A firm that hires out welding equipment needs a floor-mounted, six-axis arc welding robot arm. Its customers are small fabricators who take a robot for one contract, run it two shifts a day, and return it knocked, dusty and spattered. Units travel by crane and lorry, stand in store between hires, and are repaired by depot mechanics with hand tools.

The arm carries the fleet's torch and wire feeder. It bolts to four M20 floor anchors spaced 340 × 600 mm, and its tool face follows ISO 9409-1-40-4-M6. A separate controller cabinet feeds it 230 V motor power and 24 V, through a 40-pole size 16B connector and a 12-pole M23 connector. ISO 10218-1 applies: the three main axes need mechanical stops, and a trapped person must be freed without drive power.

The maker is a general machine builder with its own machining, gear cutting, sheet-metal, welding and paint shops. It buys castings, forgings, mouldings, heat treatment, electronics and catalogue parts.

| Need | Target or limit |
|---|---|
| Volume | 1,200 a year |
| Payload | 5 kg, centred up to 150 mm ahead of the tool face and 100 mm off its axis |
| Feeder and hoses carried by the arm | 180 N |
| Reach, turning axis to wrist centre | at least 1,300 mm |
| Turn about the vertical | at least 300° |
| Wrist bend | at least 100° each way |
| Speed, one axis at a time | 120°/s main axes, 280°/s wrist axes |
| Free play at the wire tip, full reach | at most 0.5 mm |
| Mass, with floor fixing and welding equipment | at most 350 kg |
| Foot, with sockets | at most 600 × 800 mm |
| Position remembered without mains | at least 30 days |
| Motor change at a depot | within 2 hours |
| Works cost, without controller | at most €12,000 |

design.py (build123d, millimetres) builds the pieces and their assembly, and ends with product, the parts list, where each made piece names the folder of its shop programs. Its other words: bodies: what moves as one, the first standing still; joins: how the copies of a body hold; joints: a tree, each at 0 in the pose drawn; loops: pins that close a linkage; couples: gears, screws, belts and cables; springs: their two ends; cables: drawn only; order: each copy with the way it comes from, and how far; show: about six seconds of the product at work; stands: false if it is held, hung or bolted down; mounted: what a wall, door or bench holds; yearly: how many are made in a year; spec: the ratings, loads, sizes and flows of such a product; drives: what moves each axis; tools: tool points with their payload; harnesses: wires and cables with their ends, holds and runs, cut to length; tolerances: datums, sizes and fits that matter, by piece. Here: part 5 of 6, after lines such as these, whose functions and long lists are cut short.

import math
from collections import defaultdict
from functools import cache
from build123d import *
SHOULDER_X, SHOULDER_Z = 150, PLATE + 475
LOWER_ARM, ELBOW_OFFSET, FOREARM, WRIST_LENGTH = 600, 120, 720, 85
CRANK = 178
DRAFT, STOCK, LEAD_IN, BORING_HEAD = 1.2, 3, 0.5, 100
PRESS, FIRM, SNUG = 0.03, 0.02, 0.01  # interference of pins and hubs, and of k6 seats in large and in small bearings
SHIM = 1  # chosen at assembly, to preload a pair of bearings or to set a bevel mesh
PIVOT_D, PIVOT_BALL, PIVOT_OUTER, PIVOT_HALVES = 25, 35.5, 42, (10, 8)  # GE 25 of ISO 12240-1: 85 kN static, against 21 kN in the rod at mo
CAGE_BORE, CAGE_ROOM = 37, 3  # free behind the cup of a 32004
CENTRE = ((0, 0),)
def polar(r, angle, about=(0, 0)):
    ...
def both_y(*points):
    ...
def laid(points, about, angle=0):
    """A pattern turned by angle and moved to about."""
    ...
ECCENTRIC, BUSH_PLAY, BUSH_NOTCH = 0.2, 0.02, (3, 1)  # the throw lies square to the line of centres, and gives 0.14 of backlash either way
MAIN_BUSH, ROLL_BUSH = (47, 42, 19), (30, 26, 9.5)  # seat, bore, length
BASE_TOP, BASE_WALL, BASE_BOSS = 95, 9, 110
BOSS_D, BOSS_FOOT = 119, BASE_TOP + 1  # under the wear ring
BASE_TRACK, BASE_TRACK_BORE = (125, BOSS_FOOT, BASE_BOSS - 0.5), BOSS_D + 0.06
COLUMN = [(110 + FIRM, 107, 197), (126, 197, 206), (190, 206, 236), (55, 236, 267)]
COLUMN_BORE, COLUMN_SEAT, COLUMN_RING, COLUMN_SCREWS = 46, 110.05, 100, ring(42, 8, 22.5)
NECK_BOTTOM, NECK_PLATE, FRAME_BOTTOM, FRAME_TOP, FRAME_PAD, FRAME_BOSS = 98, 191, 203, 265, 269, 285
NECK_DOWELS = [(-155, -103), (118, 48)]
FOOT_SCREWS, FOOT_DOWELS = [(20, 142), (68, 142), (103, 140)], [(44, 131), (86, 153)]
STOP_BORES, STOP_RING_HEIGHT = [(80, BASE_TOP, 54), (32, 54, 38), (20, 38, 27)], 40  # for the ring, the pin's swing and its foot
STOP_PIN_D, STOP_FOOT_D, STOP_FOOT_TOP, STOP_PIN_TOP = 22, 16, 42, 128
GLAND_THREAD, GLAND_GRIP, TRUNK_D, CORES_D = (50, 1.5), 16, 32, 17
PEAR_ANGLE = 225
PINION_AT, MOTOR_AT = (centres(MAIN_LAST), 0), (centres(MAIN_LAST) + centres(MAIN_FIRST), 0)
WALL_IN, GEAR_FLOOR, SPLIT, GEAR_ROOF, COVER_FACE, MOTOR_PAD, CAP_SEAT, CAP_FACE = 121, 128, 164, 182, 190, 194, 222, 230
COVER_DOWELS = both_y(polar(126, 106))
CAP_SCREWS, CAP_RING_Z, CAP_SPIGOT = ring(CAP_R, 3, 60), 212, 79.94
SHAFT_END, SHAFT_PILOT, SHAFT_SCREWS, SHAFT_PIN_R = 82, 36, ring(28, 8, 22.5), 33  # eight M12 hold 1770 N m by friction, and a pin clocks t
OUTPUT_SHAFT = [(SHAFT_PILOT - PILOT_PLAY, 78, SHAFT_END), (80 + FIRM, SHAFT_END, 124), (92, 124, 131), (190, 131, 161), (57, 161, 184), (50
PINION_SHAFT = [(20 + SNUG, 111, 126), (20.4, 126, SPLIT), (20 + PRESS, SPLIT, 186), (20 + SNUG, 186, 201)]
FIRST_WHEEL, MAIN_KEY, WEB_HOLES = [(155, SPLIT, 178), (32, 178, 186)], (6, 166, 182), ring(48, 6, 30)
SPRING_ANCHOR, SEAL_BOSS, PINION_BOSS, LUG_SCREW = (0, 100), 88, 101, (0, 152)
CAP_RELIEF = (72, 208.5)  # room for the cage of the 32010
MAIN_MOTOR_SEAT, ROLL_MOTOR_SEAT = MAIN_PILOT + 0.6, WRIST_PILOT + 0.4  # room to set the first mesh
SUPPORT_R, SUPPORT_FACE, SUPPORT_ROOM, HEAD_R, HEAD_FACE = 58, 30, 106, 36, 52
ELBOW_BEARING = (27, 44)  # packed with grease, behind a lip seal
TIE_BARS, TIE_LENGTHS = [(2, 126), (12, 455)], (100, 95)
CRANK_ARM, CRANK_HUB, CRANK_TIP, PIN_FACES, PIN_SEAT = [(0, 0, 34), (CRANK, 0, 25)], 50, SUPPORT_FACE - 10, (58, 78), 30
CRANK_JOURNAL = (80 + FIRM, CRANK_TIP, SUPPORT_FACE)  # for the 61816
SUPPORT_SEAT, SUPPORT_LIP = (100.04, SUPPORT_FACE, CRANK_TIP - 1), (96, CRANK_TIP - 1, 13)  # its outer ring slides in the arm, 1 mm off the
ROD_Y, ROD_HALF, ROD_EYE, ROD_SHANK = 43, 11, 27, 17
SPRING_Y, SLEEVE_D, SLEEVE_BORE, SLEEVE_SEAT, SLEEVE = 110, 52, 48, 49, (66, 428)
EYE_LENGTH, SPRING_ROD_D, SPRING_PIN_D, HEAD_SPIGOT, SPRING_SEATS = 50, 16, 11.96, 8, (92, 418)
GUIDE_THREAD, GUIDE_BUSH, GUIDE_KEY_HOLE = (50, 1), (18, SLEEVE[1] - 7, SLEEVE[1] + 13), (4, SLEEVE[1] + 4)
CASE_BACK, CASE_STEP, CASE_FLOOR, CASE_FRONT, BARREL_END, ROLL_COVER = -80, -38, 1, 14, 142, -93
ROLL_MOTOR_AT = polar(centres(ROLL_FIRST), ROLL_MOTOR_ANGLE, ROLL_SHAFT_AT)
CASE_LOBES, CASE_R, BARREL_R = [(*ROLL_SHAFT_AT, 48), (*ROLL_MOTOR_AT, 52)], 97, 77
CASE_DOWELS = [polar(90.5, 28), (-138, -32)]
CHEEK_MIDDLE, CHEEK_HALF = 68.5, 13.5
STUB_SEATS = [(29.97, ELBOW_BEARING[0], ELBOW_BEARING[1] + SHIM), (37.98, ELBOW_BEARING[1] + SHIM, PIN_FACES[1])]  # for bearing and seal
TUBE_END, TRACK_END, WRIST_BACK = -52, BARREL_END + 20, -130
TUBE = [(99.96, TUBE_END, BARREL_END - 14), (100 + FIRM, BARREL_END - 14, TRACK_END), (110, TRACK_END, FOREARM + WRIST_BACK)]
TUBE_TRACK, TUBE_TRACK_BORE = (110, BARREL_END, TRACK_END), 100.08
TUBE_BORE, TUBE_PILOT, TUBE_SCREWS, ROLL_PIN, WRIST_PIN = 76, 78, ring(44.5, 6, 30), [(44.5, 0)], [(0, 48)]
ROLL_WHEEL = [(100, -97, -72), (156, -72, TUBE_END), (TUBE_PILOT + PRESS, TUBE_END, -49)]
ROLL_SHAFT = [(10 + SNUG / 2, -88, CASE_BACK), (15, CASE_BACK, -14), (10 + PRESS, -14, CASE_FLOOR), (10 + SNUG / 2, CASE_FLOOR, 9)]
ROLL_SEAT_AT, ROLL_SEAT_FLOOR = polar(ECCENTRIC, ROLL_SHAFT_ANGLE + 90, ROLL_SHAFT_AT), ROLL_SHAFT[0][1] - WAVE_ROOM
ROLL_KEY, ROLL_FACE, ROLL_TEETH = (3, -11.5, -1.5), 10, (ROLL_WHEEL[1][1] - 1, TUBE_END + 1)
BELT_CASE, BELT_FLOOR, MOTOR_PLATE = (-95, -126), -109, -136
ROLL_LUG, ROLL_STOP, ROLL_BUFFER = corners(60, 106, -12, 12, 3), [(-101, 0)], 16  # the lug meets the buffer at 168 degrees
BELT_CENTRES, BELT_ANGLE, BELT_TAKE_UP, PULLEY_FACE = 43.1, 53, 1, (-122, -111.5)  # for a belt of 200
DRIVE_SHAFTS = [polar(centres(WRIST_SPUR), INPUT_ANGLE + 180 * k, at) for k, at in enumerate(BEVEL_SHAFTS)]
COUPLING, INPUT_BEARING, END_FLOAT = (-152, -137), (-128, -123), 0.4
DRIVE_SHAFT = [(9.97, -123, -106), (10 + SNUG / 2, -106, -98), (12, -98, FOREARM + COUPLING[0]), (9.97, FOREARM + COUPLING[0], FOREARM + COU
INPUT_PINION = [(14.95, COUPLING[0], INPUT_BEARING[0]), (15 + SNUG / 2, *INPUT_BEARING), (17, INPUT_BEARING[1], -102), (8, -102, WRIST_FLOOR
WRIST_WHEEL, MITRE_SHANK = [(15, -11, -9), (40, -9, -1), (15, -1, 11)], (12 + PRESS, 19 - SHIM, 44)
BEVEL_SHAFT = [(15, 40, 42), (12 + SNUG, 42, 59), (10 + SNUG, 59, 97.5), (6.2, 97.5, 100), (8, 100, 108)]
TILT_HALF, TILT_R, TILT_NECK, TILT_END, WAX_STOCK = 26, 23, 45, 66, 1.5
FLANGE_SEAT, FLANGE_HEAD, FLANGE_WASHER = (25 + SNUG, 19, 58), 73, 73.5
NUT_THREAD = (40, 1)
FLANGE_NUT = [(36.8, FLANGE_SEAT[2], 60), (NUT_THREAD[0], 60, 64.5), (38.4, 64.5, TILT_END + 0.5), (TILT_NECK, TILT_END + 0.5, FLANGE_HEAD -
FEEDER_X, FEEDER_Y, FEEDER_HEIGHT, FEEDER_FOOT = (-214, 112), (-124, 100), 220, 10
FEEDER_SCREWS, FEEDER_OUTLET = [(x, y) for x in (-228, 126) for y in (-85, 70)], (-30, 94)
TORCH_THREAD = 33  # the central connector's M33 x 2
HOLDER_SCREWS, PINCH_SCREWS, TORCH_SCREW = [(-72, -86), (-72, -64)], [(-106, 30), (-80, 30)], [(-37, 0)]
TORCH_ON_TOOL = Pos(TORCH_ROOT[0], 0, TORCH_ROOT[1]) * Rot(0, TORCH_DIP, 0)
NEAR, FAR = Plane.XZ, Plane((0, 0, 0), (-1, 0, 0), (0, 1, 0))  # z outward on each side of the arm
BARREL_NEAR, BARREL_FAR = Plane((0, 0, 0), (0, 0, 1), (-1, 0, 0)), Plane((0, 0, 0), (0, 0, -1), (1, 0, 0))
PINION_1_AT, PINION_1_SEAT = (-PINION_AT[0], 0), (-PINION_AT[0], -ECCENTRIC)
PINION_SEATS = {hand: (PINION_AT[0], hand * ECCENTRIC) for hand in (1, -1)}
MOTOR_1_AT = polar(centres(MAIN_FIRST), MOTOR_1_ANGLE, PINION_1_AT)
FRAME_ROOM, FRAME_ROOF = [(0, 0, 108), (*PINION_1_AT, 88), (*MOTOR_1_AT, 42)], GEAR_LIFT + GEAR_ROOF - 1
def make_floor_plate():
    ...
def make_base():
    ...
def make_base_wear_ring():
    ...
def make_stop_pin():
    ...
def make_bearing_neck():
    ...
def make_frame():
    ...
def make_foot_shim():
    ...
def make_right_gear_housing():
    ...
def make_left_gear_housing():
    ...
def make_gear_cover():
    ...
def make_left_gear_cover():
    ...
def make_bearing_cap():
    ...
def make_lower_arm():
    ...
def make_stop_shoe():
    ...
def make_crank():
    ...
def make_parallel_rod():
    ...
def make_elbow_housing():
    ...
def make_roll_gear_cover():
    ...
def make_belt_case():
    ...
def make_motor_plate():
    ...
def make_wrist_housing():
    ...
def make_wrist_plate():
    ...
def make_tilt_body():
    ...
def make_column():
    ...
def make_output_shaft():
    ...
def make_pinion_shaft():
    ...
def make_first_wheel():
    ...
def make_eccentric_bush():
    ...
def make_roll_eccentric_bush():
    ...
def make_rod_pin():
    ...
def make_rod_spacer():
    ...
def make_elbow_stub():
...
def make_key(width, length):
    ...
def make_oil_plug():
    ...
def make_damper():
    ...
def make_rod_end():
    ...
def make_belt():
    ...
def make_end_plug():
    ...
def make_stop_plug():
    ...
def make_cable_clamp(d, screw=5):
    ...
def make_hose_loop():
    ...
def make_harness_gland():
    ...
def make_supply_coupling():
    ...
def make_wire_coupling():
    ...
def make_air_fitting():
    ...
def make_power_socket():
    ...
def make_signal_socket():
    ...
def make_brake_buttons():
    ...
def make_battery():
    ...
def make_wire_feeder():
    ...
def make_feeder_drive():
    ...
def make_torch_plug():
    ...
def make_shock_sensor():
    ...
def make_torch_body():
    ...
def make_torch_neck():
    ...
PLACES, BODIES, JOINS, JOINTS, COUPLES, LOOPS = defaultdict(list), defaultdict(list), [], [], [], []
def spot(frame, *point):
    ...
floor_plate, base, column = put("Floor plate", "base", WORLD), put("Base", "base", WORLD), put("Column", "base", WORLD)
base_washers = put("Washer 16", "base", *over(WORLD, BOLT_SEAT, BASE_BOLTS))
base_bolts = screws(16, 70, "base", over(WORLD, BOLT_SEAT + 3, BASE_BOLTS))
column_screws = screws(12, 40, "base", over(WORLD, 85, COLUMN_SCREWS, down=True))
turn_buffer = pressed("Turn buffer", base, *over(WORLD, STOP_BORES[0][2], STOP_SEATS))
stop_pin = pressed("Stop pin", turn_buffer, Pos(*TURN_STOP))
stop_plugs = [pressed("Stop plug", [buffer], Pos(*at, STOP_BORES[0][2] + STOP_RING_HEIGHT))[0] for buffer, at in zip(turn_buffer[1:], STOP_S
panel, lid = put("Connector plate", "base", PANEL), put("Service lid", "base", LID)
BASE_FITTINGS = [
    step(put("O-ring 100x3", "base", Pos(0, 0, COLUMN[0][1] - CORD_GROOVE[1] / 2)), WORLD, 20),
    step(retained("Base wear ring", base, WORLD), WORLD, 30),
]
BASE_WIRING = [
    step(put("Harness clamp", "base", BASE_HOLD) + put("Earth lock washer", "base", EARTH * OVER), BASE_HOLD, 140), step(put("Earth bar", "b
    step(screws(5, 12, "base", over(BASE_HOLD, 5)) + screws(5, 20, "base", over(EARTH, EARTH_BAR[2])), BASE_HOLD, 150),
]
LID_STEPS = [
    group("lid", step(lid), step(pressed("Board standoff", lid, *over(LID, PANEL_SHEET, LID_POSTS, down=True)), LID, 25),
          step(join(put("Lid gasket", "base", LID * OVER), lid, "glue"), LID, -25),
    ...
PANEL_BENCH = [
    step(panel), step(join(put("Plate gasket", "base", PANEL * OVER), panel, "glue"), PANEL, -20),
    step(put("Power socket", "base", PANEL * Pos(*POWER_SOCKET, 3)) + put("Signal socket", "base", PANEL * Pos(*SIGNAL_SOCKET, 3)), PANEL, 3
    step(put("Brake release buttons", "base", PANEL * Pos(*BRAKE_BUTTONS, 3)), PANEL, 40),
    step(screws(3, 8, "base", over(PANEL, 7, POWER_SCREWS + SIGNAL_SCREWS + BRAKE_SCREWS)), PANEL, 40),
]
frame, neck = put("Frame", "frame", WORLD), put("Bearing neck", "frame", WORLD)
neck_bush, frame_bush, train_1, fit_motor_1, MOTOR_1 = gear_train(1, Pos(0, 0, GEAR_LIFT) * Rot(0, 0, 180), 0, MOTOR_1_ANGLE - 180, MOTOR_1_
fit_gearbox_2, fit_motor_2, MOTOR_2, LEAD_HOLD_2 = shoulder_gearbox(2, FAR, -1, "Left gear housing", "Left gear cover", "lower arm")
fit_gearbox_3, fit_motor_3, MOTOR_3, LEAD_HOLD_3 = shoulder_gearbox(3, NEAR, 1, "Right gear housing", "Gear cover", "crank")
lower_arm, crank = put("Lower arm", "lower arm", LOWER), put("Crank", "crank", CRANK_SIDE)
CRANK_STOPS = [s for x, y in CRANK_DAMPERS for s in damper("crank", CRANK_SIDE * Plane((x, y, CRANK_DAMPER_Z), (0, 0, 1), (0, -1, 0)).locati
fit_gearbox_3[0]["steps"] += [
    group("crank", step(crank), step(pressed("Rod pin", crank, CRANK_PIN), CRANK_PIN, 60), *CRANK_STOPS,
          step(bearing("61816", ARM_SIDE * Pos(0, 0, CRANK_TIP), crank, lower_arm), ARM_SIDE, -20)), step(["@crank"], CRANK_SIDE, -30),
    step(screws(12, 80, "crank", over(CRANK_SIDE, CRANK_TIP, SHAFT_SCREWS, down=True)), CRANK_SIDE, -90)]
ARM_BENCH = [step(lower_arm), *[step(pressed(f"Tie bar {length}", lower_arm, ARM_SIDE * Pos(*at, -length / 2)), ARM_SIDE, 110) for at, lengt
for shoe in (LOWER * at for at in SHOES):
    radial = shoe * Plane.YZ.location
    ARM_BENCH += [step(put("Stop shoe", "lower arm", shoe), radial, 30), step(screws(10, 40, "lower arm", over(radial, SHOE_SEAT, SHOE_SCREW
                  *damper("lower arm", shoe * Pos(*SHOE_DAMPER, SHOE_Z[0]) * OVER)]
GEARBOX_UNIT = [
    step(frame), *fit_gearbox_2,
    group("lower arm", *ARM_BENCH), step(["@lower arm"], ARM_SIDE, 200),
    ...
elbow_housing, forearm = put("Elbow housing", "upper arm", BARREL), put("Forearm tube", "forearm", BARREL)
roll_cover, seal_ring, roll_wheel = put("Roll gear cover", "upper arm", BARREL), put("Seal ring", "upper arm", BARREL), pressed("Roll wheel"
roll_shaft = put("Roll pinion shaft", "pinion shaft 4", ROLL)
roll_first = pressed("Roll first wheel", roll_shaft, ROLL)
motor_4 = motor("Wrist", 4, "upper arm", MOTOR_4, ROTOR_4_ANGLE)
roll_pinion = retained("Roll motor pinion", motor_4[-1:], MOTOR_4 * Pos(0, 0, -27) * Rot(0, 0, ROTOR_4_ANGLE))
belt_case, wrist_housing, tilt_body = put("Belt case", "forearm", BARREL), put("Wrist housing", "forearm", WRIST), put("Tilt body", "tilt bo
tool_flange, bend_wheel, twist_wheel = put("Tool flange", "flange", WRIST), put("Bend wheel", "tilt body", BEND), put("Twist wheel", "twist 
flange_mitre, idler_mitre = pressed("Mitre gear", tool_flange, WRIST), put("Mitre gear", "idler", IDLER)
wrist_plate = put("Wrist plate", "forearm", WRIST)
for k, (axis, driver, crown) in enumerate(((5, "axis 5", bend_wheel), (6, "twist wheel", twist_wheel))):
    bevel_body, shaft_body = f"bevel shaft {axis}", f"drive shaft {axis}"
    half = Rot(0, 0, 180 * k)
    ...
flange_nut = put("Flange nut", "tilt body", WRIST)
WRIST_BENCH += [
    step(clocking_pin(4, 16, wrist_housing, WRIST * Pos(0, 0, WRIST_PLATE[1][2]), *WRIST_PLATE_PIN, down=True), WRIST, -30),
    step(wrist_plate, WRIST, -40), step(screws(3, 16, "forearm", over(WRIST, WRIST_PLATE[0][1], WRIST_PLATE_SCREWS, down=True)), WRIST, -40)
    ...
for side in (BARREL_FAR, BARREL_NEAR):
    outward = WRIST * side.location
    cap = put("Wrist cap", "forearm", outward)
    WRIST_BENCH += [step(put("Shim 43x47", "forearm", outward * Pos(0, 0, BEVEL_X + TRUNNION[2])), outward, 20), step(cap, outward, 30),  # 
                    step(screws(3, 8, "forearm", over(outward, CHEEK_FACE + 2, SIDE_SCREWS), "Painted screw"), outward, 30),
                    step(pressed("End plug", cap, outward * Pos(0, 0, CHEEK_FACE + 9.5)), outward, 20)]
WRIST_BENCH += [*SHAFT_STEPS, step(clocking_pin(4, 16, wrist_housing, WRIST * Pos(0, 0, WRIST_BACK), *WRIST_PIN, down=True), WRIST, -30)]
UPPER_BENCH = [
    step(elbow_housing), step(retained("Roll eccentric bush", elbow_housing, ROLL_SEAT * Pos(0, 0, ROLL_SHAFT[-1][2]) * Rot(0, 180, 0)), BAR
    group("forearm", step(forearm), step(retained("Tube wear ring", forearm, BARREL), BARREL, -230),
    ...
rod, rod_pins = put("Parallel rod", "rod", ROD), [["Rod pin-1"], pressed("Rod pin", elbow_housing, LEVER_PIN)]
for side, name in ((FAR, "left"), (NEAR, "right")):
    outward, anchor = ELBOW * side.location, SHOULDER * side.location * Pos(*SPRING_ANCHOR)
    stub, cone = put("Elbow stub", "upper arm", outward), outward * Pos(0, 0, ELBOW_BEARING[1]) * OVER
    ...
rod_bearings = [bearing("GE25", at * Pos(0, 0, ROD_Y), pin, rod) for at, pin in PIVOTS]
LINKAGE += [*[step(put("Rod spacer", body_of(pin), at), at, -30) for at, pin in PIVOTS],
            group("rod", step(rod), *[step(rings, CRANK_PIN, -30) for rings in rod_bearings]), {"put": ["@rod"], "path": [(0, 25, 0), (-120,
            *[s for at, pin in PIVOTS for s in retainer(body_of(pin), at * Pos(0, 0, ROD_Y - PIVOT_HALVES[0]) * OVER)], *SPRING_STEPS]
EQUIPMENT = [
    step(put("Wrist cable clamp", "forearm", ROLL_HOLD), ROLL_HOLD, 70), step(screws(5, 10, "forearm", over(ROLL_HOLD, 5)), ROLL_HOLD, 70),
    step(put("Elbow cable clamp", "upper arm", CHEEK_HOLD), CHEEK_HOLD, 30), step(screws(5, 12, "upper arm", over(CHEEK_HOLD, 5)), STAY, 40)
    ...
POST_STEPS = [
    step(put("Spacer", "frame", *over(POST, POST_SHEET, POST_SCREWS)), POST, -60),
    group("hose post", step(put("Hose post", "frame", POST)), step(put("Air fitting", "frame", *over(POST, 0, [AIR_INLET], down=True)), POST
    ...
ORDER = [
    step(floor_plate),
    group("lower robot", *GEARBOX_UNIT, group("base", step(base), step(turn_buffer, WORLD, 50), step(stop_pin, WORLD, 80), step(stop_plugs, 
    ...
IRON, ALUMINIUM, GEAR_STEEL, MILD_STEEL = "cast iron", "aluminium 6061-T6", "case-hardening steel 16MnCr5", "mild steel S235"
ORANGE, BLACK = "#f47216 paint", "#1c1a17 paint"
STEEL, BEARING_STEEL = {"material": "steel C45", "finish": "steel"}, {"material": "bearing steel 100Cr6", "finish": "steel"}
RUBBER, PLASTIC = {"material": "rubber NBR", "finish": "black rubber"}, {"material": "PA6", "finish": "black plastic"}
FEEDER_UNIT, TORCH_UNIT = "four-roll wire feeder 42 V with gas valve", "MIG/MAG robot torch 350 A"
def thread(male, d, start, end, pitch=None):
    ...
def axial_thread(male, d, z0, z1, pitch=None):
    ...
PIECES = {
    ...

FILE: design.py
    "Elbow cable clamp": {"bought": "cable clamp 22", "material": "PA6", "finish": ORANGE},
    "Wrist cable clamp": {"bought": "cable clamp 16", "material": "PA6", "finish": ORANGE},
    "Motor cable clamp": {"bought": "cable clamp 13", **PLASTIC},
    "Air hose clamp": {"bought": "cushioned steel hose clamp 8, for M6", "material": "steel DC01", "finish": "zinc steel"},
    "Lead clamp": {"bought": "cable clamp 14", "material": "PA6", "finish": ORANGE},
    "Hose loop": {"bought": "hose pack clamp 42 with an M8 eye", "material": ALUMINIUM, "finish": BLACK},
    "Harness gland": {"bought": "split cable gland M50x1.5, 32, with a multi-cable seal", **PLASTIC, "threads": [axial_thread(True, GLAND_THREAD[0], 0, -10, GLAND_THREAD[1])]},
    "Supply coupling": {"bought": "multi-coupling block for welding current, control, water, gas and wire", **PLASTIC, "grams": 400},
    "Wire coupling": {"bought": "quick coupling for a wire conduit, with an M8 eye", "material": "PA6", "finish": "yellow plastic"},
    "Air fitting": {"bought": "bulkhead push-in fitting for 8 mm hose", "material": "brass C360", "finish": "nickel", "threads": [axial_thread(True, 16, 0, -18, 1)]},
    "Panel nut": {"bought": "panel nut M16x1", "material": "brass C360", "finish": "nickel", "threads": [axial_thread(False, 16, 0, 3, 1)]},
    "Power socket": {"bought": "heavy-duty panel socket, size 16B, 40 poles and leading earth, 16 A, 500 V, IP65 with flange gasket", "material": ALUMINIUM, "finish": "grey paint", "grams": 220},
    "Signal socket": {"bought": "M23 flange socket, 12 poles, IP67 with flange gasket", "material": "brass C360", "finish": "nickel", "grams": 70},
    "Brake release buttons": {"bought": "strip of six guarded push buttons, numbered, with a common feed, 24 V 1 A each, IP65 with flange gasket", **PLASTIC},
    "Battery": {"bought": "NiCd backup pack 7.2 V 0.7 Ah with 1 A resettable fuse, lugs and leads", "material": "ABS", "finish": "blue plastic", "grams": 160},
    "Wire feeder": {"bought": FEEDER_UNIT, "material": ALUMINIUM, "finish": BLACK, "grams": 3500,
                    "threads": [thread(False, TORCH_THREAD, (FEEDER_X[1] + 12, *FEEDER_OUTLET), (FEEDER_X[1] - 4, *FEEDER_OUTLET), 2)]},
    "Feeder drive": {"bought": FEEDER_UNIT, **STEEL, "grams": 4000},
    "Torch cable plug": {"bought": "central torch connector with kink guard", "material": "PA6", "finish": "#4a4238 plastic", "grams": 450, "threads": [axial_thread(True, TORCH_THREAD, 0, -12, 2)]},
    "Shock sensor": {"bought": "torch shock sensor with insulating flange", "material": ALUMINIUM, "finish": BLACK, "grams": 800,
                     "threads": [thread(False, 6, spot(TORCH_ON_TOOL, x, 0, z), spot(TORCH_ON_TOOL, x, 16, z)) for x, z in HOLDER_SCREWS]},
    "Torch body": {"bought": TORCH_UNIT, "material": "brass C360", "finish": "black plastic", "grams": 600, "threads": [thread(False, 6, (x, -19, z), (x, -10, z)) for x, z in TORCH_SCREW]},
    "Torch neck": {"bought": TORCH_UNIT, "material": "copper", "finish": "chrome", "grams": 300},
    "Bearing 626 inner": {"bought": "deep groove ball bearing 626, 6x19x6", **BEARING_STEEL},
    "Bearing 626 outer": {"bought": "deep groove ball bearing 626, 6x19x6", **BEARING_STEEL},
    "Bearing 6000 inner": {"bought": "deep groove ball bearing 6000-2RS, 10x26x8", **BEARING_STEEL},
    "Bearing 6000 outer": {"bought": "deep groove ball bearing 6000-2RS, 10x26x8", **BEARING_STEEL},
    "Bearing 6802 inner": {"bought": "deep groove ball bearing 6802-2RS, 15x24x5", **BEARING_STEEL},
    "Bearing 6802 outer": {"bought": "deep groove ball bearing 6802-2RS, 15x24x5", **BEARING_STEEL},
    "Bearing 6805 inner": {"bought": "deep groove ball bearing 6805-2RS, 25x37x7", **BEARING_STEEL},
    "Bearing 6805 outer": {"bought": "deep groove ball bearing 6805-2RS, 25x37x7", **BEARING_STEEL},
    "Bearing 32004 inner": {"bought": "taper roller bearing 32004, 20x42x15", **BEARING_STEEL},
    "Bearing 32004 outer": {"bought": "taper roller bearing 32004, 20x42x15", **BEARING_STEEL},
    "Bearing 32006 inner": {"bought": "taper roller bearing 32006, 30x55x17", **BEARING_STEEL},
    "Bearing 32006 outer": {"bought": "taper roller bearing 32006, 30x55x17", **BEARING_STEEL},
    "Bearing 32010 inner": {"bought": "taper roller bearing 32010, 50x80x20", **BEARING_STEEL},
    "Bearing 32010 outer": {"bought": "taper roller bearing 32010, 50x80x20", **BEARING_STEEL},
    "Bearing 32916 inner": {"bought": "taper roller bearing 32916, 80x110x20", **BEARING_STEEL},
    "Bearing 32916 outer": {"bought": "taper roller bearing 32916, 80x110x20", **BEARING_STEEL},
    "Bearing 32922 inner": {"bought": "taper roller bearing 32922, 110x150x25", **BEARING_STEEL},
    "Bearing 32922 outer": {"bought": "taper roller bearing 32922, 110x150x25", **BEARING_STEEL},
    "Bearing 61807 inner": {"bought": "deep groove ball bearing 61807-2RS, 35x47x7", **BEARING_STEEL},
    "Bearing 61807 outer": {"bought": "deep groove ball bearing 61807-2RS, 35x47x7", **BEARING_STEEL},
    "Bearing 61816 inner": {"bought": "deep groove ball bearing 61816-2RS, 80x100x10", **BEARING_STEEL},
    "Bearing 61816 outer": {"bought": "deep groove ball bearing 61816-2RS, 80x100x10", **BEARING_STEEL},
    "Bearing 61820 inner": {"bought": "deep groove ball bearing 61820, 100x125x13", **BEARING_STEEL},
    "Bearing 61820 outer": {"bought": "deep groove ball bearing 61820, 100x125x13", **BEARING_STEEL},
    "Bearing NKIB5901 inner": {"bought": "needle roller and angular contact ball bearing NKIB 5901, 12x24x17.5", **BEARING_STEEL},
    "Bearing NKIB5901 outer": {"bought": "needle roller and angular contact ball bearing NKIB 5901, 12x24x17.5", **BEARING_STEEL},
    "Bearing GE25 inner": {"bought": "spherical plain bearing GE25-UK-2RS, 25x42x20", **BEARING_STEEL},
    "Bearing GE25 outer": {"bought": "spherical plain bearing GE25-UK-2RS, 25x42x20", **BEARING_STEEL},
    "Diamond pin 4x16": {"bought": "diamond locating pin 4x16, hardened", **BEARING_STEEL},
    "Diamond pin 8x24": {"bought": "diamond locating pin 8x24, hardened", **BEARING_STEEL},
    "Dowel 4x16": {"bought": "ISO2338 4x16"},
    "Dowel 8x24": {"bought": "ISO2338 8x24"},
    "Key 3x10": {"bought": "parallel key DIN 6885 A 3x3x10", **STEEL},
    "Key 3x12": {"bought": "parallel key DIN 6885 A 3x3x12", **STEEL},
    "Key 4x12": {"bought": "parallel key DIN 6885 A 4x4x12", **STEEL},
    "Key 6x16": {"bought": "parallel key DIN 6885 A 6x6x16", **STEEL},
    "Painted screw M3x8": {"bought": "ISO4762 M3x8", "finish": ORANGE},
    "Painted screw M4x16": {"bought": "ISO4762 M4x16", "finish": ORANGE},
    "Painted screw M4x20": {"bought": "ISO4762 M4x20", "finish": ORANGE},
    "Painted screw M5x16": {"bought": "ISO4762 M5x16", "finish": ORANGE},
    "Painted screw M6x12": {"bought": "ISO4762 M6x12", "finish": ORANGE},
    "Painted screw M6x16": {"bought": "ISO4762 M6x16", "finish": ORANGE},
    "Painted screw M6x25": {"bought": "ISO4762 M6x25", "finish": ORANGE},
    "Painted screw M8x25": {"bought": "ISO4762 M8x25", "finish": ORANGE},
    "Painted screw M8x35": {"bought": "ISO4762 M8x35", "finish": ORANGE},
    "Painted screw M10x25": {"bought": "ISO4762 M10x25", "finish": ORANGE},
    "Painted screw M10x30": {"bought": "ISO4762 M10x30", "finish": ORANGE},
    "Screw M3x8": {"bought": "ISO4762 M3x8", "finish": "blackened steel"},
    "Screw M3x16": {"bought": "ISO4762 M3x16", "finish": "blackened steel"},
    "Screw M4x40": {"bought": "ISO4762 M4x40", "finish": "blackened steel"},
    "Screw M5x10": {"bought": "ISO4762 M5x10", "finish": "blackened steel"},
    "Screw M5x12": {"bought": "ISO4762 M5x12", "finish": "blackened steel"},
    "Screw M5x16": {"bought": "ISO4762 M5x16", "finish": "blackened steel"},
    "Screw M5x20": {"bought": "ISO4762 M5x20", "finish": "blackened steel"},
    "Screw M5x25": {"bought": "ISO4762 M5x25", "finish": "blackened steel"},
    "Screw M6x12": {"bought": "ISO4762 M6x12", "finish": "blackened steel"},
    "Screw M6x16": {"bought": "ISO4762 M6x16", "finish": "blackened steel"},
    "Screw M6x20": {"bought": "ISO4762 M6x20", "finish": "blackened steel"},
    "Screw M6x30": {"bought": "ISO4762 M6x30", "finish": "blackened steel"},
    "Screw M6x65": {"bought": "ISO4762 M6x65", "finish": "blackened steel"},
    "Screw M8x16": {"bought": "ISO4762 M8x16", "finish": "blackened steel"},
    "Screw M8x40": {"bought": "ISO4762 M8x40", "finish": "blackened steel"},
    "Screw M8x50": {"bought": "ISO4762 M8x50", "finish": "blackened steel"},
    "Screw M8x65": {"bought": "ISO4762 M8x65", "finish": "blackened steel"},
    "Screw M10x20": {"bought": "ISO4762 M10x20", "finish": "blackened steel"},
    "Screw M10x40": {"bought": "ISO4762 M10x40", "finish": "blackened steel"},
    "Screw M12x40": {"bought": "ISO4762 M12x40", "finish": "blackened steel"},
    "Screw M12x80": {"bought": "ISO4762 M12x80", "finish": "blackened steel"},
    "Screw M16x70": {"bought": "ISO4762 M16x70", "finish": "blackened steel"},
    "Set screw M6x16": {"bought": "ISO4026 M6x16"},
    "Shaft seal 28": {"bought": "radial shaft seal 28x37x4", **RUBBER},
    "Shaft seal 32": {"bought": "radial shaft seal 32x42x4", **RUBBER},
    "Shaft seal 35": {"bought": "radial shaft seal 35x47x4.5", **RUBBER},
    "Shaft seal 38": {"bought": "radial shaft seal 38x55x7", **RUBBER},
    "Shaft seal 55": {"bought": "radial shaft seal 55x72x8", **RUBBER},
    "Shaft seal 80": {"bought": "radial shaft seal 80x100x10", **RUBBER},
    "Shaft seal 100": {"bought": "radial shaft seal 100x120x10", **RUBBER},
    "Shaft seal 110": {"bought": "radial shaft seal 110x125x8", **RUBBER},
    "Shaft seal 125": {"bought": "radial shaft seal 125x150x12", **RUBBER},
}
PIECES["Flange nut"]["threads"] = [axial_thread(True, *FLANGE_NUT[1], NUT_THREAD[1])]
PIECES["Spring guide"]["threads"] = [axial_thread(True, GUIDE_THREAD[0], SPRING_SEATS[1], SLEEVE[1] - 2.5, GUIDE_THREAD[1])]
PIECES["Spring sleeve"]["threads"] = [axial_thread(False, GUIDE_THREAD[0], SLEEVE[1], SPRING_SEATS[1] - 2, GUIDE_THREAD[1])]
PIECES["Tilt body"]["threads"] = [axial_thread(False, NUT_THREAD[0], TILT_END, FLANGE_SEAT[2], NUT_THREAD[1])]

if __name__ == "__main__":
    assembly = Compound(children=[
        *[at * make_base() for at in PLACES["Base"]],  # Base
        *[at * make_bearing_neck() for at in PLACES["Bearing neck"]],  # Bearing neck
        *[at * make_frame() for at in PLACES["Frame"]],  # Frame
        *[at * make_left_gear_housing() for at in PLACES["Left gear housing"]],  # Left gear housing
        *[at * make_right_gear_housing() for at in PLACES["Right gear housing"]],  # Right gear housing
        *[at * make_bearing_cap() for at in PLACES["Bearing cap"]],  # Bearing cap
        *[at * make_lower_arm() for at in PLACES["Lower arm"]],  # Lower arm
        *[at * make_crank() for at in PLACES["Crank"]],  # Crank
        *[at * make_gear_cover() for at in PLACES["Gear cover"]],  # Gear cover
        *[at * make_left_gear_cover() for at in PLACES["Left gear cover"]],  # Left gear cover
        *[at * make_parallel_rod() for at in PLACES["Parallel rod"]],  # Parallel rod
        *[at * make_elbow_housing() for at in PLACES["Elbow housing"]],  # Elbow housing
        *[at * make_roll_gear_cover() for at in PLACES["Roll gear cover"]],  # Roll gear cover
        *[at * make_wrist_housing() for at in PLACES["Wrist housing"]],  # Wrist housing
        *[at * make_forearm_tube() for at in PLACES["Forearm tube"]],  # Forearm tube
        *[at * make_seal_ring() for at in PLACES["Seal ring"]],  # Seal ring
        *[at * make_belt_case() for at in PLACES["Belt case"]],  # Belt case
        *[at * make_motor_plate() for at in PLACES["Motor plate"]],  # Motor plate
        *[at * make_wrist_cap() for at in PLACES["Wrist cap"]],  # Wrist cap
        *[at * make_cable_riser() for at in PLACES["Cable riser"]],  # Cable riser
        *[at * make_tube_spacer() for at in PLACES["Tube spacer"]],  # Tube spacer
        *[at * make_motor_pulley() for at in PLACES["Motor pulley"]],  # Motor pulley
        *[at * make_shaft_pulley() for at in PLACES["Shaft pulley"]],  # Shaft pulley
        *[at * make_wrist_plate() for at in PLACES["Wrist plate"]],  # Wrist plate
        *[at * make_torch_holder() for at in PLACES["Torch holder"]],  # Torch holder
        *[at * make_hose_standoff() for at in PLACES["Hose standoff"]],  # Hose standoff
        *[at * make_conduit_standoff() for at in PLACES["Conduit standoff"]],  # Conduit standoff
        *[at * make_column() for at in PLACES["Column"]],  # Column
        *[at * make_output_shaft() for at in PLACES["Output shaft"]],  # Output shaft
        *[at * make_pinion_shaft() for at in PLACES["Pinion shaft"]],  # Pinion shaft
        *[at * make_first_wheel() for at in PLACES["First wheel"]],  # First wheel
        *[at * make_roll_wheel() for at in PLACES["Roll wheel"]],  # Roll wheel
        *[at * make_roll_pinion_shaft() for at in PLACES["Roll pinion shaft"]],  # Roll pinion shaft
        *[at * make_roll_first_wheel() for at in PLACES["Roll first wheel"]],  # Roll first wheel
        *[at * make_roll_motor_pinion() for at in PLACES["Roll motor pinion"]],  # Roll motor pinion
        *[at * make_input_pinion() for at in PLACES["Input pinion"]],  # Input pinion
        *[at * make_wrist_wheel() for at in PLACES["Wrist wheel"]],  # Wrist wheel
        *[at * make_bevel_pinion() for at in PLACES["Bevel pinion"]],  # Bevel pinion
        *[at * make_bend_wheel() for at in PLACES["Bend wheel"]],  # Bend wheel
        *[at * make_twist_wheel() for at in PLACES["Twist wheel"]],  # Twist wheel
        *[at * make_mitre_gear() for at in PLACES["Mitre gear"]],  # Mitre gear
        *[at * make_base_wear_ring() for at in PLACES["Base wear ring"]],  # Base wear ring
        *[at * make_tube_wear_ring() for at in PLACES["Tube wear ring"]],  # Tube wear ring
        *[at * make_drive_shaft() for at in PLACES["Drive shaft"]],  # Drive shaft
        *[at * make_pinion_spacer() for at in PLACES["Pinion spacer"]],  # Pinion spacer
        *[at * make_pinion_sleeve() for at in PLACES["Pinion sleeve"]],  # Pinion sleeve
        *[at * make_flange_spacer() for at in PLACES["Flange spacer"]],  # Flange spacer
        *[at * make_spring_plug() for at in PLACES["Spring plug"]],  # Spring plug
        *[at * make_eccentric_bush() for at in PLACES["Eccentric bush"]],  # Eccentric bush
        *[at * make_roll_eccentric_bush() for at in PLACES["Roll eccentric bush"]],  # Roll eccentric bush
        *[at * make_spring_rod() for at in PLACES["Spring rod"]],  # Spring rod
        *[at * make_spring_pin() for at in PLACES["Spring pin"]],  # Spring pin
        *[at * make_rod_spacer() for at in PLACES["Rod spacer"]],  # Rod spacer
        *[at * make_rod_pin() for at in PLACES["Rod pin"]],  # Rod pin
        *[at * make_elbow_stub() for at in PLACES["Elbow stub"]],  # Elbow stub
        *[at * make_tilt_body() for at in PLACES["Tilt body"]],  # Tilt body
        *[at * make_flange_nut() for at in PLACES["Flange nut"]],  # Flange nut
        *[at * make_tool_flange() for at in PLACES["Tool flange"]],  # Tool flange
        *[at * make_spring_head() for at in PLACES["Spring head"]],  # Spring head
        *[at * make_spring_sleeve() for at in PLACES["Spring sleeve"]],  # Spring sleeve
        *[at * make_spring_guide() for at in PLACES["Spring guide"]],  # Spring guide
        *[at * make_lifting_lug() for at in PLACES["Lifting lug"]],  # Lifting lug
        *[at * make_cable_rail() for at in PLACES["Cable rail"]],  # Cable rail
        *[at * make_connector_plate() for at in PLACES["Connector plate"]],  # Connector plate
        *[at * make_service_lid() for at in PLACES["Service lid"]],  # Service lid
        *[at * make_stop_pin() for at in PLACES["Stop pin"]],  # Stop pin
        *[at * make_foot_shim() for at in PLACES["Foot shim"]],  # Foot shim
        *[at * make_lid_gasket() for at in PLACES["Lid gasket"]],  # Lid gasket
        *[at * make_plate_gasket() for at in PLACES["Plate gasket"]],  # Plate gasket
        *[at * make_feeder_shelf() for at in PLACES["Feeder shelf"]],  # Feeder shelf
        *[at * make_spacer() for at in PLACES["Spacer"]],  # Spacer
        *[at * make_stop_shoe() for at in PLACES["Stop shoe"]],  # Stop shoe
        *[at * make_feeder_stay() for at in PLACES["Feeder stay"]],  # Feeder stay

        *[at * make_hose_post() for at in PLACES["Hose post"]],  # Hose post
        *[at * make_floor_plate() for at in PLACES["Floor plate"]],  # Floor plate
        *[at * make_balancing_spring() for at in PLACES["Balancing spring"]],  # Balancing spring
        *[at * make_measuring_board() for at in PLACES["Measuring board"]],  # Measuring board
        *[at * make_main_motor() for at in PLACES["Main motor"]],  # Main motor
        *[at * make_ring(90, 55, 20, 92) for at in PLACES["Main motor stator"]],  # Main motor stator
        *[at * make_ring(90, 18, 100, 130) for at in PLACES["Main motor brake"]],  # Main motor brake
        *[at * make_ring(52, 18, 136, 154) for at in PLACES["Main motor resolver"]],  # Main motor resolver
        *[at * make_main_rotor() for at in PLACES["Main motor rotor"]],  # Main motor rotor
        *[at * make_wrist_motor() for at in PLACES["Wrist motor"]],  # Wrist motor
        *[at * make_ring(60, 33, 20, 98) for at in PLACES["Wrist motor stator"]],  # Wrist motor stator
        *[at * make_ring(60, 13, 108, 136) for at in PLACES["Wrist motor brake"]],  # Wrist motor brake
        *[at * make_ring(37, 13, 150, 168) for at in PLACES["Wrist motor resolver"]],  # Wrist motor resolver
        *[at * make_wrist_rotor() for at in PLACES["Wrist motor rotor"]],  # Wrist motor rotor
        *[at * make_belt() for at in PLACES["Toothed belt"]],  # Toothed belt
        *[at * make_rod_end() for at in PLACES["Rod end"]],  # Rod end
        *[at * make_oil_plug() for at in PLACES["Oil plug"]],  # Oil plug
        *[at * make_damper() for at in PLACES["Damper"]],  # Damper
        *[at * make_ring(STOP_BORES[0][0], STOP_PIN_D - 1, 0, STOP_RING_HEIGHT, 1) for at in PLACES["Turn buffer"]],  # Turn buffer
        *[at * make_ring(18, 8.2, 0, ROLL_BUFFER) for at in PLACES["Roll buffer"]],  # Roll buffer
        *[at * make_end_plug() for at in PLACES["End plug"]],  # End plug
        *[at * make_stop_plug() for at in PLACES["Stop plug"]],  # Stop plug
        *[at * make_ring(GUIDE_BUSH[0] + PRESS, SPRING_ROD_D + 0.06, *GUIDE_BUSH[1:], 0.2) for at in PLACES["Guide bush"]],  # Guide bush
        *[at * make_wave_spring() for at in PLACES["Wave spring"]],  # Wave spring
        *[at * make_dowel(8, 100) for at in PLACES["Tie bar 100"]],  # Tie bar 100
        *[at * make_dowel(8, 95) for at in PLACES["Tie bar 95"]],  # Tie bar 95
        *[at * make_board_standoff() for at in PLACES["Board standoff"]],  # Board standoff
        *[at * make_earth_bar() for at in PLACES["Earth bar"]],  # Earth bar
        *[at * make_lock_washer() for at in PLACES["Earth lock washer"]],  # Earth lock washer
        *[at * make_slotted_pin() for at in PLACES["Slotted pin"]],  # Slotted pin
        *[at * make_ring(8, 4.3, 0, 0.5) for at in PLACES["Small washer 4"]],  # Small washer 4
        *[at * make_ring(20, 16.2, 0, 1.5) for at in PLACES["Plug washer"]],  # Plug washer
        *[at * make_o_ring(64, 2) for at in PLACES["O-ring 64x2"]],  # O-ring 64x2
        *[at * make_o_ring(75, 3) for at in PLACES["O-ring 75x3"]],  # O-ring 75x3
        *[at * make_o_ring(100, 3) for at in PLACES["O-ring 100x3"]],  # O-ring 100x3
        *[at * make_ring(27.9, 12.1, 0, SHIM, 0.1) for at in PLACES["Shim 12x28"]],  # Shim 12x28
        *[at * make_ring(28.9, 25.1, 0, SHIM, 0.1) for at in PLACES["Shim 25x29"]],  # Shim 25x29
        *[at * make_ring(36.9, 30.1, 0, SHIM, 0.1) for at in PLACES["Shim 30x37"]],  # Shim 30x37
        *[at * make_ring(46.9, CAGE_BORE, 0, SHIM, 0.1) for at in PLACES["Shim 37x47"]],  # Shim 37x47
        *[at * make_ring(46.9, 43.1, 0, SHIM, 0.1) for at in PLACES["Shim 43x47"]],  # Shim 43x47
        *[at * make_ring(79.9, CAP_RELIEF[0], 0, SHIM, 0.1) for at in PLACES["Shim 72x80"]],  # Shim 72x80
        *[at * make_ring(107.9, 100.1, 0, SHIM, 0.1) for at in PLACES["Shim 100x108"]],  # Shim 100x108
        *[at * make_ring(122.9, 110.1, 0, SHIM, 0.1) for at in PLACES["Shim 110x123"]],  # Shim 110x123
        *[at * make_nut(8, 13, 6.8) for at in PLACES["Nut M8, thread lock"]],  # Nut M8, thread lock
        *[at * make_circlip() for at in PLACES["Circlip"]],  # Circlip
        *[at * make_shoulder_screw() for at in PLACES["Shoulder screw"]],  # Shoulder screw
        *[at * make_ring(15, 4.3, 0, 1.25, 0.1) for at in PLACES["Washer 4"]],  # Washer 4
        *[at * make_ring(28, 10.5, 0, 4) for at in PLACES["Washer 10"]],  # Washer 10
        *[at * make_ring(30, 17, 0, 3) for at in PLACES["Washer 16"]],  # Washer 16
        *[at * make_cable_clamp(CORES_D) for at in PLACES["Harness clamp"]],  # Harness clamp
        *[at * make_cable_clamp(19) for at in PLACES["Cable clamp"]],  # Cable clamp
        *[at * make_cable_clamp(22) for at in PLACES["Elbow cable clamp"]],  # Elbow cable clamp
        *[at * make_cable_clamp(16) for at in PLACES["Wrist cable clamp"]],  # Wrist cable clamp
        *[at * make_cable_clamp(13) for at in PLACES["Motor cable clamp"]],  # Motor cable clamp
        *[at * make_cable_clamp(14) for at in PLACES["Lead clamp"]],  # Lead clamp
        *[at * make_cable_clamp(8, 6) for at in PLACES["Air hose clamp"]],  # Air hose clamp
        *[at * make_hose_loop() for at in PLACES["Hose loop"]],  # Hose loop
        *[at * make_harness_gland() for at in PLACES["Harness gland"]],  # Harness gland
        *[at * make_supply_coupling() for at in PLACES["Supply coupling"]],  # Supply coupling
        *[at * make_wire_coupling() for at in PLACES["Wire coupling"]],  # Wire coupling
        *[at * make_air_fitting() for at in PLACES["Air fitting"]],  # Air fitting
        *[at * make_nut(16, 19, 3) for at in PLACES["Panel nut"]],  # Panel nut
        *[at * make_power_socket() for at in PLACES["Power socket"]],  # Power socket
        *[at * make_signal_socket() for at in PLACES["Signal socket"]],  # Signal socket
        *[at * make_brake_buttons() for at in PLACES["Brake release buttons"]],  # Brake release buttons
        *[at * make_battery() for at in PLACES["Battery"]],  # Battery
        *[at * make_wire_feeder() for at in PLACES["Wire feeder"]],  # Wire feeder
        *[at * make_feeder_drive() for at in PLACES["Feeder drive"]],  # Feeder drive
        *[at * make_torch_plug() for at in PLACES["Torch cable plug"]],  # Torch cable plug
        *[at * make_shock_sensor() for at in PLACES["Shock sensor"]],  # Shock sensor
        *[at * make_torch_body() for at in PLACES["Torch body"]],  # Torch body
        *[at * make_torch_neck() for at in PLACES["Torch neck"]],  # Torch neck
        *[at * make_inner_ring("626") for at in PLACES["Bearing 626 inner"]],  # Bearing 626 inner
        *[at * make_outer_ring("626") for at in PLACES["Bearing 626 outer"]],  # Bearing 626 outer
        *[at * make_inner_ring("6000") for at in PLACES["Bearing 6000 inner"]],  # Bearing 6000 inner
        *[at * make_outer_ring("6000") for at in PLACES["Bearing 6000 outer"]],  # Bearing 6000 outer
        *[at * make_inner_ring("6802") for at in PLACES["Bearing 6802 inner"]],  # Bearing 6802 inner
        *[at * make_outer_ring("6802") for at in PLACES["Bearing 6802 outer"]],  # Bearing 6802 outer
        *[at * make_inner_ring("6805") for at in PLACES["Bearing 6805 inner"]],  # Bearing 6805 inner
        *[at * make_outer_ring("6805") for at in PLACES["Bearing 6805 outer"]],  # Bearing 6805 outer
        *[at * make_inner_ring("32004") for at in PLACES["Bearing 32004 inner"]],  # Bearing 32004 inner
        *[at * make_outer_ring("32004") for at in PLACES["Bearing 32004 outer"]],  # Bearing 32004 outer
        *[at * make_inner_ring("32006") for at in PLACES["Bearing 32006 inner"]],  # Bearing 32006 inner
        *[at * make_outer_ring("32006") for at in PLACES["Bearing 32006 outer"]],  # Bearing 32006 outer
        *[at * make_inner_ring("32010") for at in PLACES["Bearing 32010 inner"]],  # Bearing 32010 inner
        *[at * make_outer_ring("32010") for at in PLACES["Bearing 32010 outer"]],  # Bearing 32010 outer
        *[at * make_inner_ring("32916") for at in PLACES["Bearing 32916 inner"]],  # Bearing 32916 inner
        *[at * make_outer_ring("32916") for at in PLACES["Bearing 32916 outer"]],  # Bearing 32916 outer
        *[at * make_inner_ring("32922") for at in PLACES["Bearing 32922 inner"]],  # Bearing 32922 inner
        *[at * make_outer_ring("32922") for at in PLACES["Bearing 32922 outer"]],  # Bearing 32922 outer
        *[at * make_inner_ring("61807") for at in PLACES["Bearing 61807 inner"]],  # Bearing 61807 inner
        *[at * make_outer_ring("61807") for at in PLACES["Bearing 61807 outer"]],  # Bearing 61807 outer
        *[at * make_inner_ring("61816") for at in PLACES["Bearing 61816 inner"]],  # Bearing 61816 inner
        *[at * make_outer_ring("61816") for at in PLACES["Bearing 61816 outer"]],  # Bearing 61816 outer
        *[at * make_inner_ring("61820") for at in PLACES["Bearing 61820 inner"]],  # Bearing 61820 inner
        *[at * make_outer_ring("61820") for at in PLACES["Bearing 61820 outer"]],  # Bearing 61820 outer
        *[at * make_needle_inner_ring() for at in PLACES["Bearing NKIB5901 inner"]],  # Bearing NKIB5901 inner
        *[at * make_needle_outer_ring() for at in PLACES["Bearing NKIB5901 outer"]],  # Bearing NKIB5901 outer
        *[at * make_pivot_ball() for at in PLACES["Bearing GE25 inner"]],  # Bearing GE25 inner
        *[at * make_pivot_race() for at in PLACES["Bearing GE25 outer"]],  # Bearing GE25 outer
        *[at * make_diamond_pin(4, 16) for at in PLACES["Diamond pin 4x16"]],  # Diamond pin 4x16
        *[at * make_diamond_pin(8, 24) for at in PLACES["Diamond pin 8x24"]],  # Diamond pin 8x24
        *[at * make_dowel(4, 16) for at in PLACES["Dowel 4x16"]],  # Dowel 4x16
        *[at * make_dowel(8, 24) for at in PLACES["Dowel 8x24"]],  # Dowel 8x24
        *[at * make_key(3, 10) for at in PLACES["Key 3x10"]],  # Key 3x10
        *[at * make_key(3, 12) for at in PLACES["Key 3x12"]],  # Key 3x12
        *[at * make_key(4, 12) for at in PLACES["Key 4x12"]],  # Key 4x12
        *[at * make_key(6, 16) for at in PLACES["Key 6x16"]],  # Key 6x16
        *[at * make_screw(3, 8) for at in PLACES["Painted screw M3x8"]],  # Painted screw M3x8
        *[at * make_screw(4, 16) for at in PLACES["Painted screw M4x16"]],  # Painted screw M4x16
        *[at * make_screw(4, 20) for at in PLACES["Painted screw M4x20"]],  # Painted screw M4x20
        *[at * make_screw(5, 16) for at in PLACES["Painted screw M5x16"]],  # Painted screw M5x16
        *[at * make_screw(6, 12) for at in PLACES["Painted screw M6x12"]],  # Painted screw M6x12
        *[at * make_screw(6, 16) for at in PLACES["Painted screw M6x16"]],  # Painted screw M6x16
        *[at * make_screw(6, 25) for at in PLACES["Painted screw M6x25"]],  # Painted screw M6x25
        *[at * make_screw(8, 25) for at in PLACES["Painted screw M8x25"]],  # Painted screw M8x25
        *[at * make_screw(8, 35) for at in PLACES["Painted screw M8x35"]],  # Painted screw M8x35
        *[at * make_screw(10, 25) for at in PLACES["Painted screw M10x25"]],  # Painted screw M10x25
        *[at * make_screw(10, 30) for at in PLACES["Painted screw M10x30"]],  # Painted screw M10x30
        *[at * make_screw(3, 8) for at in PLACES["Screw M3x8"]],  # Screw M3x8
        *[at * make_screw(3, 16) for at in PLACES["Screw M3x16"]],  # Screw M3x16
        *[at * make_screw(4, 40) for at in PLACES["Screw M4x40"]],  # Screw M4x40
        *[at * make_screw(5, 10) for at in PLACES["Screw M5x10"]],  # Screw M5x10
        *[at * make_screw(5, 12) for at in PLACES["Screw M5x12"]],  # Screw M5x12
        *[at * make_screw(5, 16) for at in PLACES["Screw M5x16"]],  # Screw M5x16
        *[at * make_screw(5, 20) for at in PLACES["Screw M5x20"]],  # Screw M5x20
        *[at * make_screw(5, 25) for at in PLACES["Screw M5x25"]],  # Screw M5x25
        *[at * make_screw(6, 12) for at in PLACES["Screw M6x12"]],  # Screw M6x12
        *[at * make_screw(6, 16) for at in PLACES["Screw M6x16"]],  # Screw M6x16
        *[at * make_screw(6, 20) for at in PLACES["Screw M6x20"]],  # Screw M6x20
        *[at * make_screw(6, 30) for at in PLACES["Screw M6x30"]],  # Screw M6x30
        *[at * make_screw(6, 65) for at in PLACES["Screw M6x65"]],  # Screw M6x65
        *[at * make_screw(8, 16) for at in PLACES["Screw M8x16"]],  # Screw M8x16
        *[at * make_screw(8, 40) for at in PLACES["Screw M8x40"]],  # Screw M8x40
        *[at * make_screw(8, 50) for at in PLACES["Screw M8x50"]],  # Screw M8x50
        *[at * make_screw(8, 65) for at in PLACES["Screw M8x65"]],  # Screw M8x65
        *[at * make_screw(10, 20) for at in PLACES["Screw M10x20"]],  # Screw M10x20
        *[at * make_screw(10, 40) for at in PLACES["Screw M10x40"]],  # Screw M10x40
        *[at * make_screw(12, 40) for at in PLACES["Screw M12x40"]],  # Screw M12x40
        *[at * make_screw(12, 80) for at in PLACES["Screw M12x80"]],  # Screw M12x80
        *[at * make_screw(16, 70) for at in PLACES["Screw M16x70"]],  # Screw M16x70
        *[at * make_set_screw(6, 16) for at in PLACES["Set screw M6x16"]],  # Set screw M6x16
        *[at * make_seal(28, 37, 4) for at in PLACES["Shaft seal 28"]],  # Shaft seal 28
        *[at * make_seal(32, 42, 4) for at in PLACES["Shaft seal 32"]],  # Shaft seal 32
        *[at * make_seal(35, 47, 4.5) for at in PLACES["Shaft seal 35"]],  # Shaft seal 35
        *[at * make_seal(38, 55, 7) for at in PLACES["Shaft seal 38"]],  # Shaft seal 38
        *[at * make_seal(55, 72, 8) for at in PLACES["Shaft seal 55"]],  # Shaft seal 55
        *[at * make_seal(80, 100, 10) for at in PLACES["Shaft seal 80"]],  # Shaft seal 80
        *[at * make_seal(100, 120, 10) for at in PLACES["Shaft seal 100"]],  # Shaft seal 100
        *[at * make_seal(110, 125, 8) for at in PLACES["Shaft seal 110"]],  # Shaft seal 110
        *[at * make_seal(125, 150, 12) for at in PLACES["Shaft seal 125"]],  # Shaft seal 125
    ])


def sized(points, z, d, band="H7", position=None, plane=Plane.XY, **more):
    """Round features, by points on their axes. Seats too large for the boring head are milled, and lie less closely."""
    position = position or (0.06 if d > BORING_HEAD else 0.04)
    return [{"at": tuple(plane.from_local_coords((x, y, z))), "d": d, "size": band, "position": position, **more} for x, y in points]


def pin_holes(points, z, d, plane=Plane.XY):
    return sized(points, z, d, position=0.05, plane=plane)


def journals(*steps):
    """Bearing seats, which are drawn with their interference."""
    return [f for d, z0, z1 in steps for f in sized(CENTRE, (z0 + z1) / 2, d, "js5", 0.02, ra=0.4)]


def seal_track(d, z0, z1):
    """To DIN 3760, without lead."""
    return sized(CENTRE, (z0 + z1) / 2, d, "h8", 0.02, ra=0.4)


def fitted(band, *steps, position=None):
    """Pilots, press seats and bores on the piece's own axis."""
    return [f for d, z0, z1 in steps for f in sized(CENTRE, (z0 + z1) / 2, d, band, position)]


def close_fits(*features, faces=(), within=0.02):
    return {"general": "ISO 2768-mK", "features": [f for some in features for f in some] + [{"at": at, "place": within} for at in faces]}


def housing_fits(hand):
    sole = FRAME_TOP - SHOULDER_Z
    pinion_at, *dowels = [(hand * x, y) for x, y in laid([PINION_SEATS[1], *COVER_DOWELS], (0, 0), PEAR_ANGLE)]
    return close_fits(sized(CENTRE, 114, 110), sized([pinion_at], 120, MAIN_BUSH[0]), sized(CENTRE, 95, 100, "H8", 0.05), pin_holes(dowels, SPLIT - 6, 8), pin_holes([SPRING_ANCHOR], WALL_IN, 16),
                      *[pin_holes([(hand * (x - SHOULDER_X), sole + 6)], z, 8) for x, z in FOOT_DOWELS], faces=[(hand * (FOOT_DOWELS[0][0] - SHOULDER_X), sole, 150)], within=0.1)


def cover_fits(hand):
    return close_fits(sized(CENTRE, 200, 80), sized([PINION_SEATS[hand]], 190, MAIN_BUSH[0]), sized([MOTOR_AT], MOTOR_PAD - 4, MAIN_MOTOR_SEAT, "H8"), pin_holes(COVER_DOWELS, SPLIT + 6, 8))


BOTH_CHEEKS, LONG_LINK, HARD_PIN_HOLE = (BARREL_NEAR, BARREL_FAR), ("H7", 0.09), [0, 0.02]
TOLERANCES = {
    "Base": close_fits(sized(CENTRE, BASE_BOSS - 2, COLUMN_SEAT, "H8", LONG_LINK[1]), sized(CENTRE, BOSS_FOOT + 5, BOSS_D, "h8", LONG_LINK[1])),
    "Column": close_fits(journals(COLUMN[0]), seal_track(*COLUMN[-1])),
    "Output shaft": close_fits(journals(OUTPUT_SHAFT[1], OUTPUT_SHAFT[-1]), fitted("h9", OUTPUT_SHAFT[0]), sized([(SHAFT_PIN_R, 0)], SHAFT_END + 6, 8, "JS8", 0.04)),
    "Pinion shaft": close_fits(journals(PINION_SHAFT[0], *PINION_SHAFT[2:])),
    "First wheel": close_fits(sized(CENTRE, GEAR_ROOF, 20, "H6", 0.02), seal_track(*FIRST_WHEEL[1])),
    **{name: close_fits(fitted("h6", (outer - BUSH_PLAY, 0, length)), sized([(0, -ECCENTRIC)], length / 2, inner))
       for name, (outer, inner, length) in (("Eccentric bush", MAIN_BUSH), ("Roll eccentric bush", ROLL_BUSH))},
    "Base wear ring": close_fits(seal_track(*BASE_TRACK), fitted("H7", (BASE_TRACK_BORE, *BASE_TRACK[1:]))),
    "Tube wear ring": close_fits(seal_track(*TUBE_TRACK), fitted("H7", (TUBE_TRACK_BORE, *TUBE_TRACK[1:]))),
    "Gear cover": cover_fits(1),
    "Left gear cover": cover_fits(-1),
    "Right gear housing": housing_fits(1),
    "Left gear housing": housing_fits(-1),
    "Bearing cap": close_fits(sized(CENTRE, CAP_SEAT - 4, CAP_SPIGOT, "h8")),
    "Frame": close_fits(sized([PINION_1_SEAT], FRAME_ROOF + 10, MAIN_BUSH[0]), sized([MOTOR_1_AT], FRAME_PAD - 4, MAIN_MOTOR_SEAT, "H8"), sized(CENTRE, FRAME_PAD - 5, 72, "H8", 0.05),
                        pin_holes(NECK_DOWELS, FRAME_BOTTOM + 6, 8), pin_holes(both_y(*FOOT_DOWELS), FRAME_TOP - 6, 8),
                        faces=[(FOOT_DOWELS[0][0], 150, FRAME_TOP), (FOOT_DOWELS[0][0], -150, FRAME_TOP - SHIM)], within=0.1),
    "Bearing neck": close_fits(sized(CENTRE, 120, 150), sized(CENTRE, 185, 150), sized([PINION_1_SEAT], FRAME_BOTTOM - 8, MAIN_BUSH[0]), pin_holes(NECK_DOWELS, FRAME_BOTTOM - 6, 8)),
    "Lower arm": close_fits(sized(CENTRE, SUPPORT_FACE - 5, SUPPORT_SEAT[0], *LONG_LINK, NEAR), sized(CENTRE, SHAFT_END - 3, SHAFT_PILOT, *LONG_LINK, FAR),
                            sized([(SHAFT_PIN_R, 0)], SHAFT_END - 6, 8, *LONG_LINK, FAR), *[sized([(0, LOWER_ARM)], ELBOW_BEARING[1], 55, *LONG_LINK, side) for side in (NEAR, FAR)],
                            *[sized(TIE_BARS, z, 8, "H7", 0.2, NEAR) for z in (-46, 46)]),
    "Crank": close_fits(journals(CRANK_JOURNAL), sized(CENTRE, SHAFT_END - 3, SHAFT_PILOT), sized([(CRANK, 0)], PIN_FACES[1] - 5, PIN_SEAT),
                        pin_holes([(-SHAFT_PIN_R, 0)], SHAFT_END - 6, 8)),
    "Parallel rod": close_fits(sized([(0, 0), (LOWER_ARM, 0)], 0, PIVOT_OUTER - FIRM, "JS7", LONG_LINK[1])),
    "Rod pin": close_fits(sized(CENTRE, ROD_Y, PIVOT_D + SNUG, "js7"), sized(CENTRE, PIN_FACES[1] - 5, PIN_SEAT + PRESS, "js6")),
    "Rod spacer": close_fits(sized(CENTRE, PIN_FACES[0] - 2, PIVOT_D + 0.1, "H10")),
    "Spring pin": close_fits(sized(CENTRE, WALL_IN, 16 + PRESS, "js7"), sized(CENTRE, SPRING_Y, SPRING_PIN_D, "h8")),
    "Spring head": close_fits(sized(CENTRE, SLEEVE[0] + 4, SLEEVE_SEAT - 0.1, "h10")),
    "Spring sleeve": close_fits(sized(CENTRE, SLEEVE[0] + 4, SLEEVE_SEAT, "H10", 0.1)),
    "Spring guide": close_fits(fitted("H7", GUIDE_BUSH)),
    "Spring rod": close_fits(sized(CENTRE, SLEEVE[1], SPRING_ROD_D, "h9", 0.1)),
    "Elbow stub": close_fits(fitted("js5", STUB_SEATS[0], position=0.02), seal_track(*STUB_SEATS[1])),
    "Elbow housing": close_fits(sized(CENTRE, CASE_FLOOR + 6, 125), sized(CENTRE, BARREL_END - 6, 125), sized([ROLL_SEAT_AT], CASE_FLOOR + 4, ROLL_BUSH[0]),
                                sized([ROLL_MOTOR_AT], CASE_FRONT - 2, ROLL_MOTOR_SEAT, "H8"), sized([(-CRANK, -ELBOW_OFFSET)], CHEEK_MIDDLE, PIN_SEAT, plane=BARREL_NEAR),
                                *[sized([(0, -ELBOW_OFFSET)], CHEEK_MIDDLE, 38, plane=side) for side in BOTH_CHEEKS], pin_holes(CASE_DOWELS, CASE_BACK + 4, 4),
                                faces=[(*polar(12, 0, ROLL_SEAT_AT), ROLL_SHAFT[-1][2]), (0, CASE_R - 5, CASE_BACK)], within=0.05),
    "Roll gear cover": close_fits(sized([ROLL_SEAT_AT], CASE_BACK - 4, ROLL_BUSH[0]), sized(CENTRE, CASE_BACK - 4, 120, "H8"), pin_holes(CASE_DOWELS, CASE_BACK - 4, 4),
                                  faces=[(*ROLL_SEAT_AT, ROLL_SEAT_FLOOR), (0, CASE_R - 5, CASE_BACK)], within=0.05),
    "Seal ring": close_fits(sized(CENTRE, TRACK_END - 4, 125, "H8")),
    "Forearm tube": close_fits(sized(CENTRE, CASE_FLOOR, TUBE[0][0], "js6", LONG_LINK[1]), sized(CENTRE, BARREL_END, TUBE[1][0], "js6", LONG_LINK[1]),
                               *[sized(CENTRE, z, TUBE_PILOT, *LONG_LINK) for z in (TUBE_END + 2, TUBE[-1][2] - 2)],
                               sized(ROLL_PIN, TUBE_END + 4, 4, *LONG_LINK), sized(WRIST_PIN, TUBE[-1][2] - 4, 4, *LONG_LINK)),
    "Tube spacer": close_fits(sized(CENTRE, CASE_STEP, 100.1, "H9")),
    "Roll wheel": close_fits(seal_track(*ROLL_WHEEL[0]), journals(ROLL_WHEEL[2]), sized(ROLL_PIN, TUBE_END - 4, 4, HARD_PIN_HOLE)),
    "Roll pinion shaft": close_fits(journals(ROLL_SHAFT[0], *ROLL_SHAFT[2:]), faces=[(0, 6, z) for z in ROLL_SHAFT[1][1:]], within=0.1),
    "Roll first wheel": close_fits(sized(CENTRE, 0, 10, "H6", 0.02), faces=[(0, 6, z) for z in ROLL_SHAFT[2][1:]], within=0.05),
    "Roll motor pinion": close_fits(sized(CENTRE, ROLL_FACE / 2, 8, "H6", 0.02)),
    "Belt case": close_fits(sized(DRIVE_SHAFTS, BELT_FLOOR + 7, 26), sized(CENTRE, BELT_CASE[0] - 1, ROLL_WHEEL[0][0] + 0.05, "H8")),
    "Motor pulley": close_fits(fitted("H7", (8, *PULLEY_FACE))),
    "Shaft pulley": close_fits(fitted("H7", (10, *PULLEY_FACE))),
    "Drive shaft": close_fits(fitted("h7", DRIVE_SHAFT[0], DRIVE_SHAFT[-1], position=0.1), fitted("js6", DRIVE_SHAFT[1], position=0.1)),
    "Input pinion": close_fits(journals(INPUT_PINION[1], INPUT_PINION[-1]), fitted("H9", (10, *COUPLING)), fitted("h9", INPUT_PINION[0])),
    "Wrist wheel": close_fits(sized(CENTRE, 0, 10, "H6", 0.02)),
    "Bevel pinion": close_fits(journals(*BEVEL_SHAFT[1:3])),
    "Mitre gear": close_fits(journals(MITRE_SHANK)),
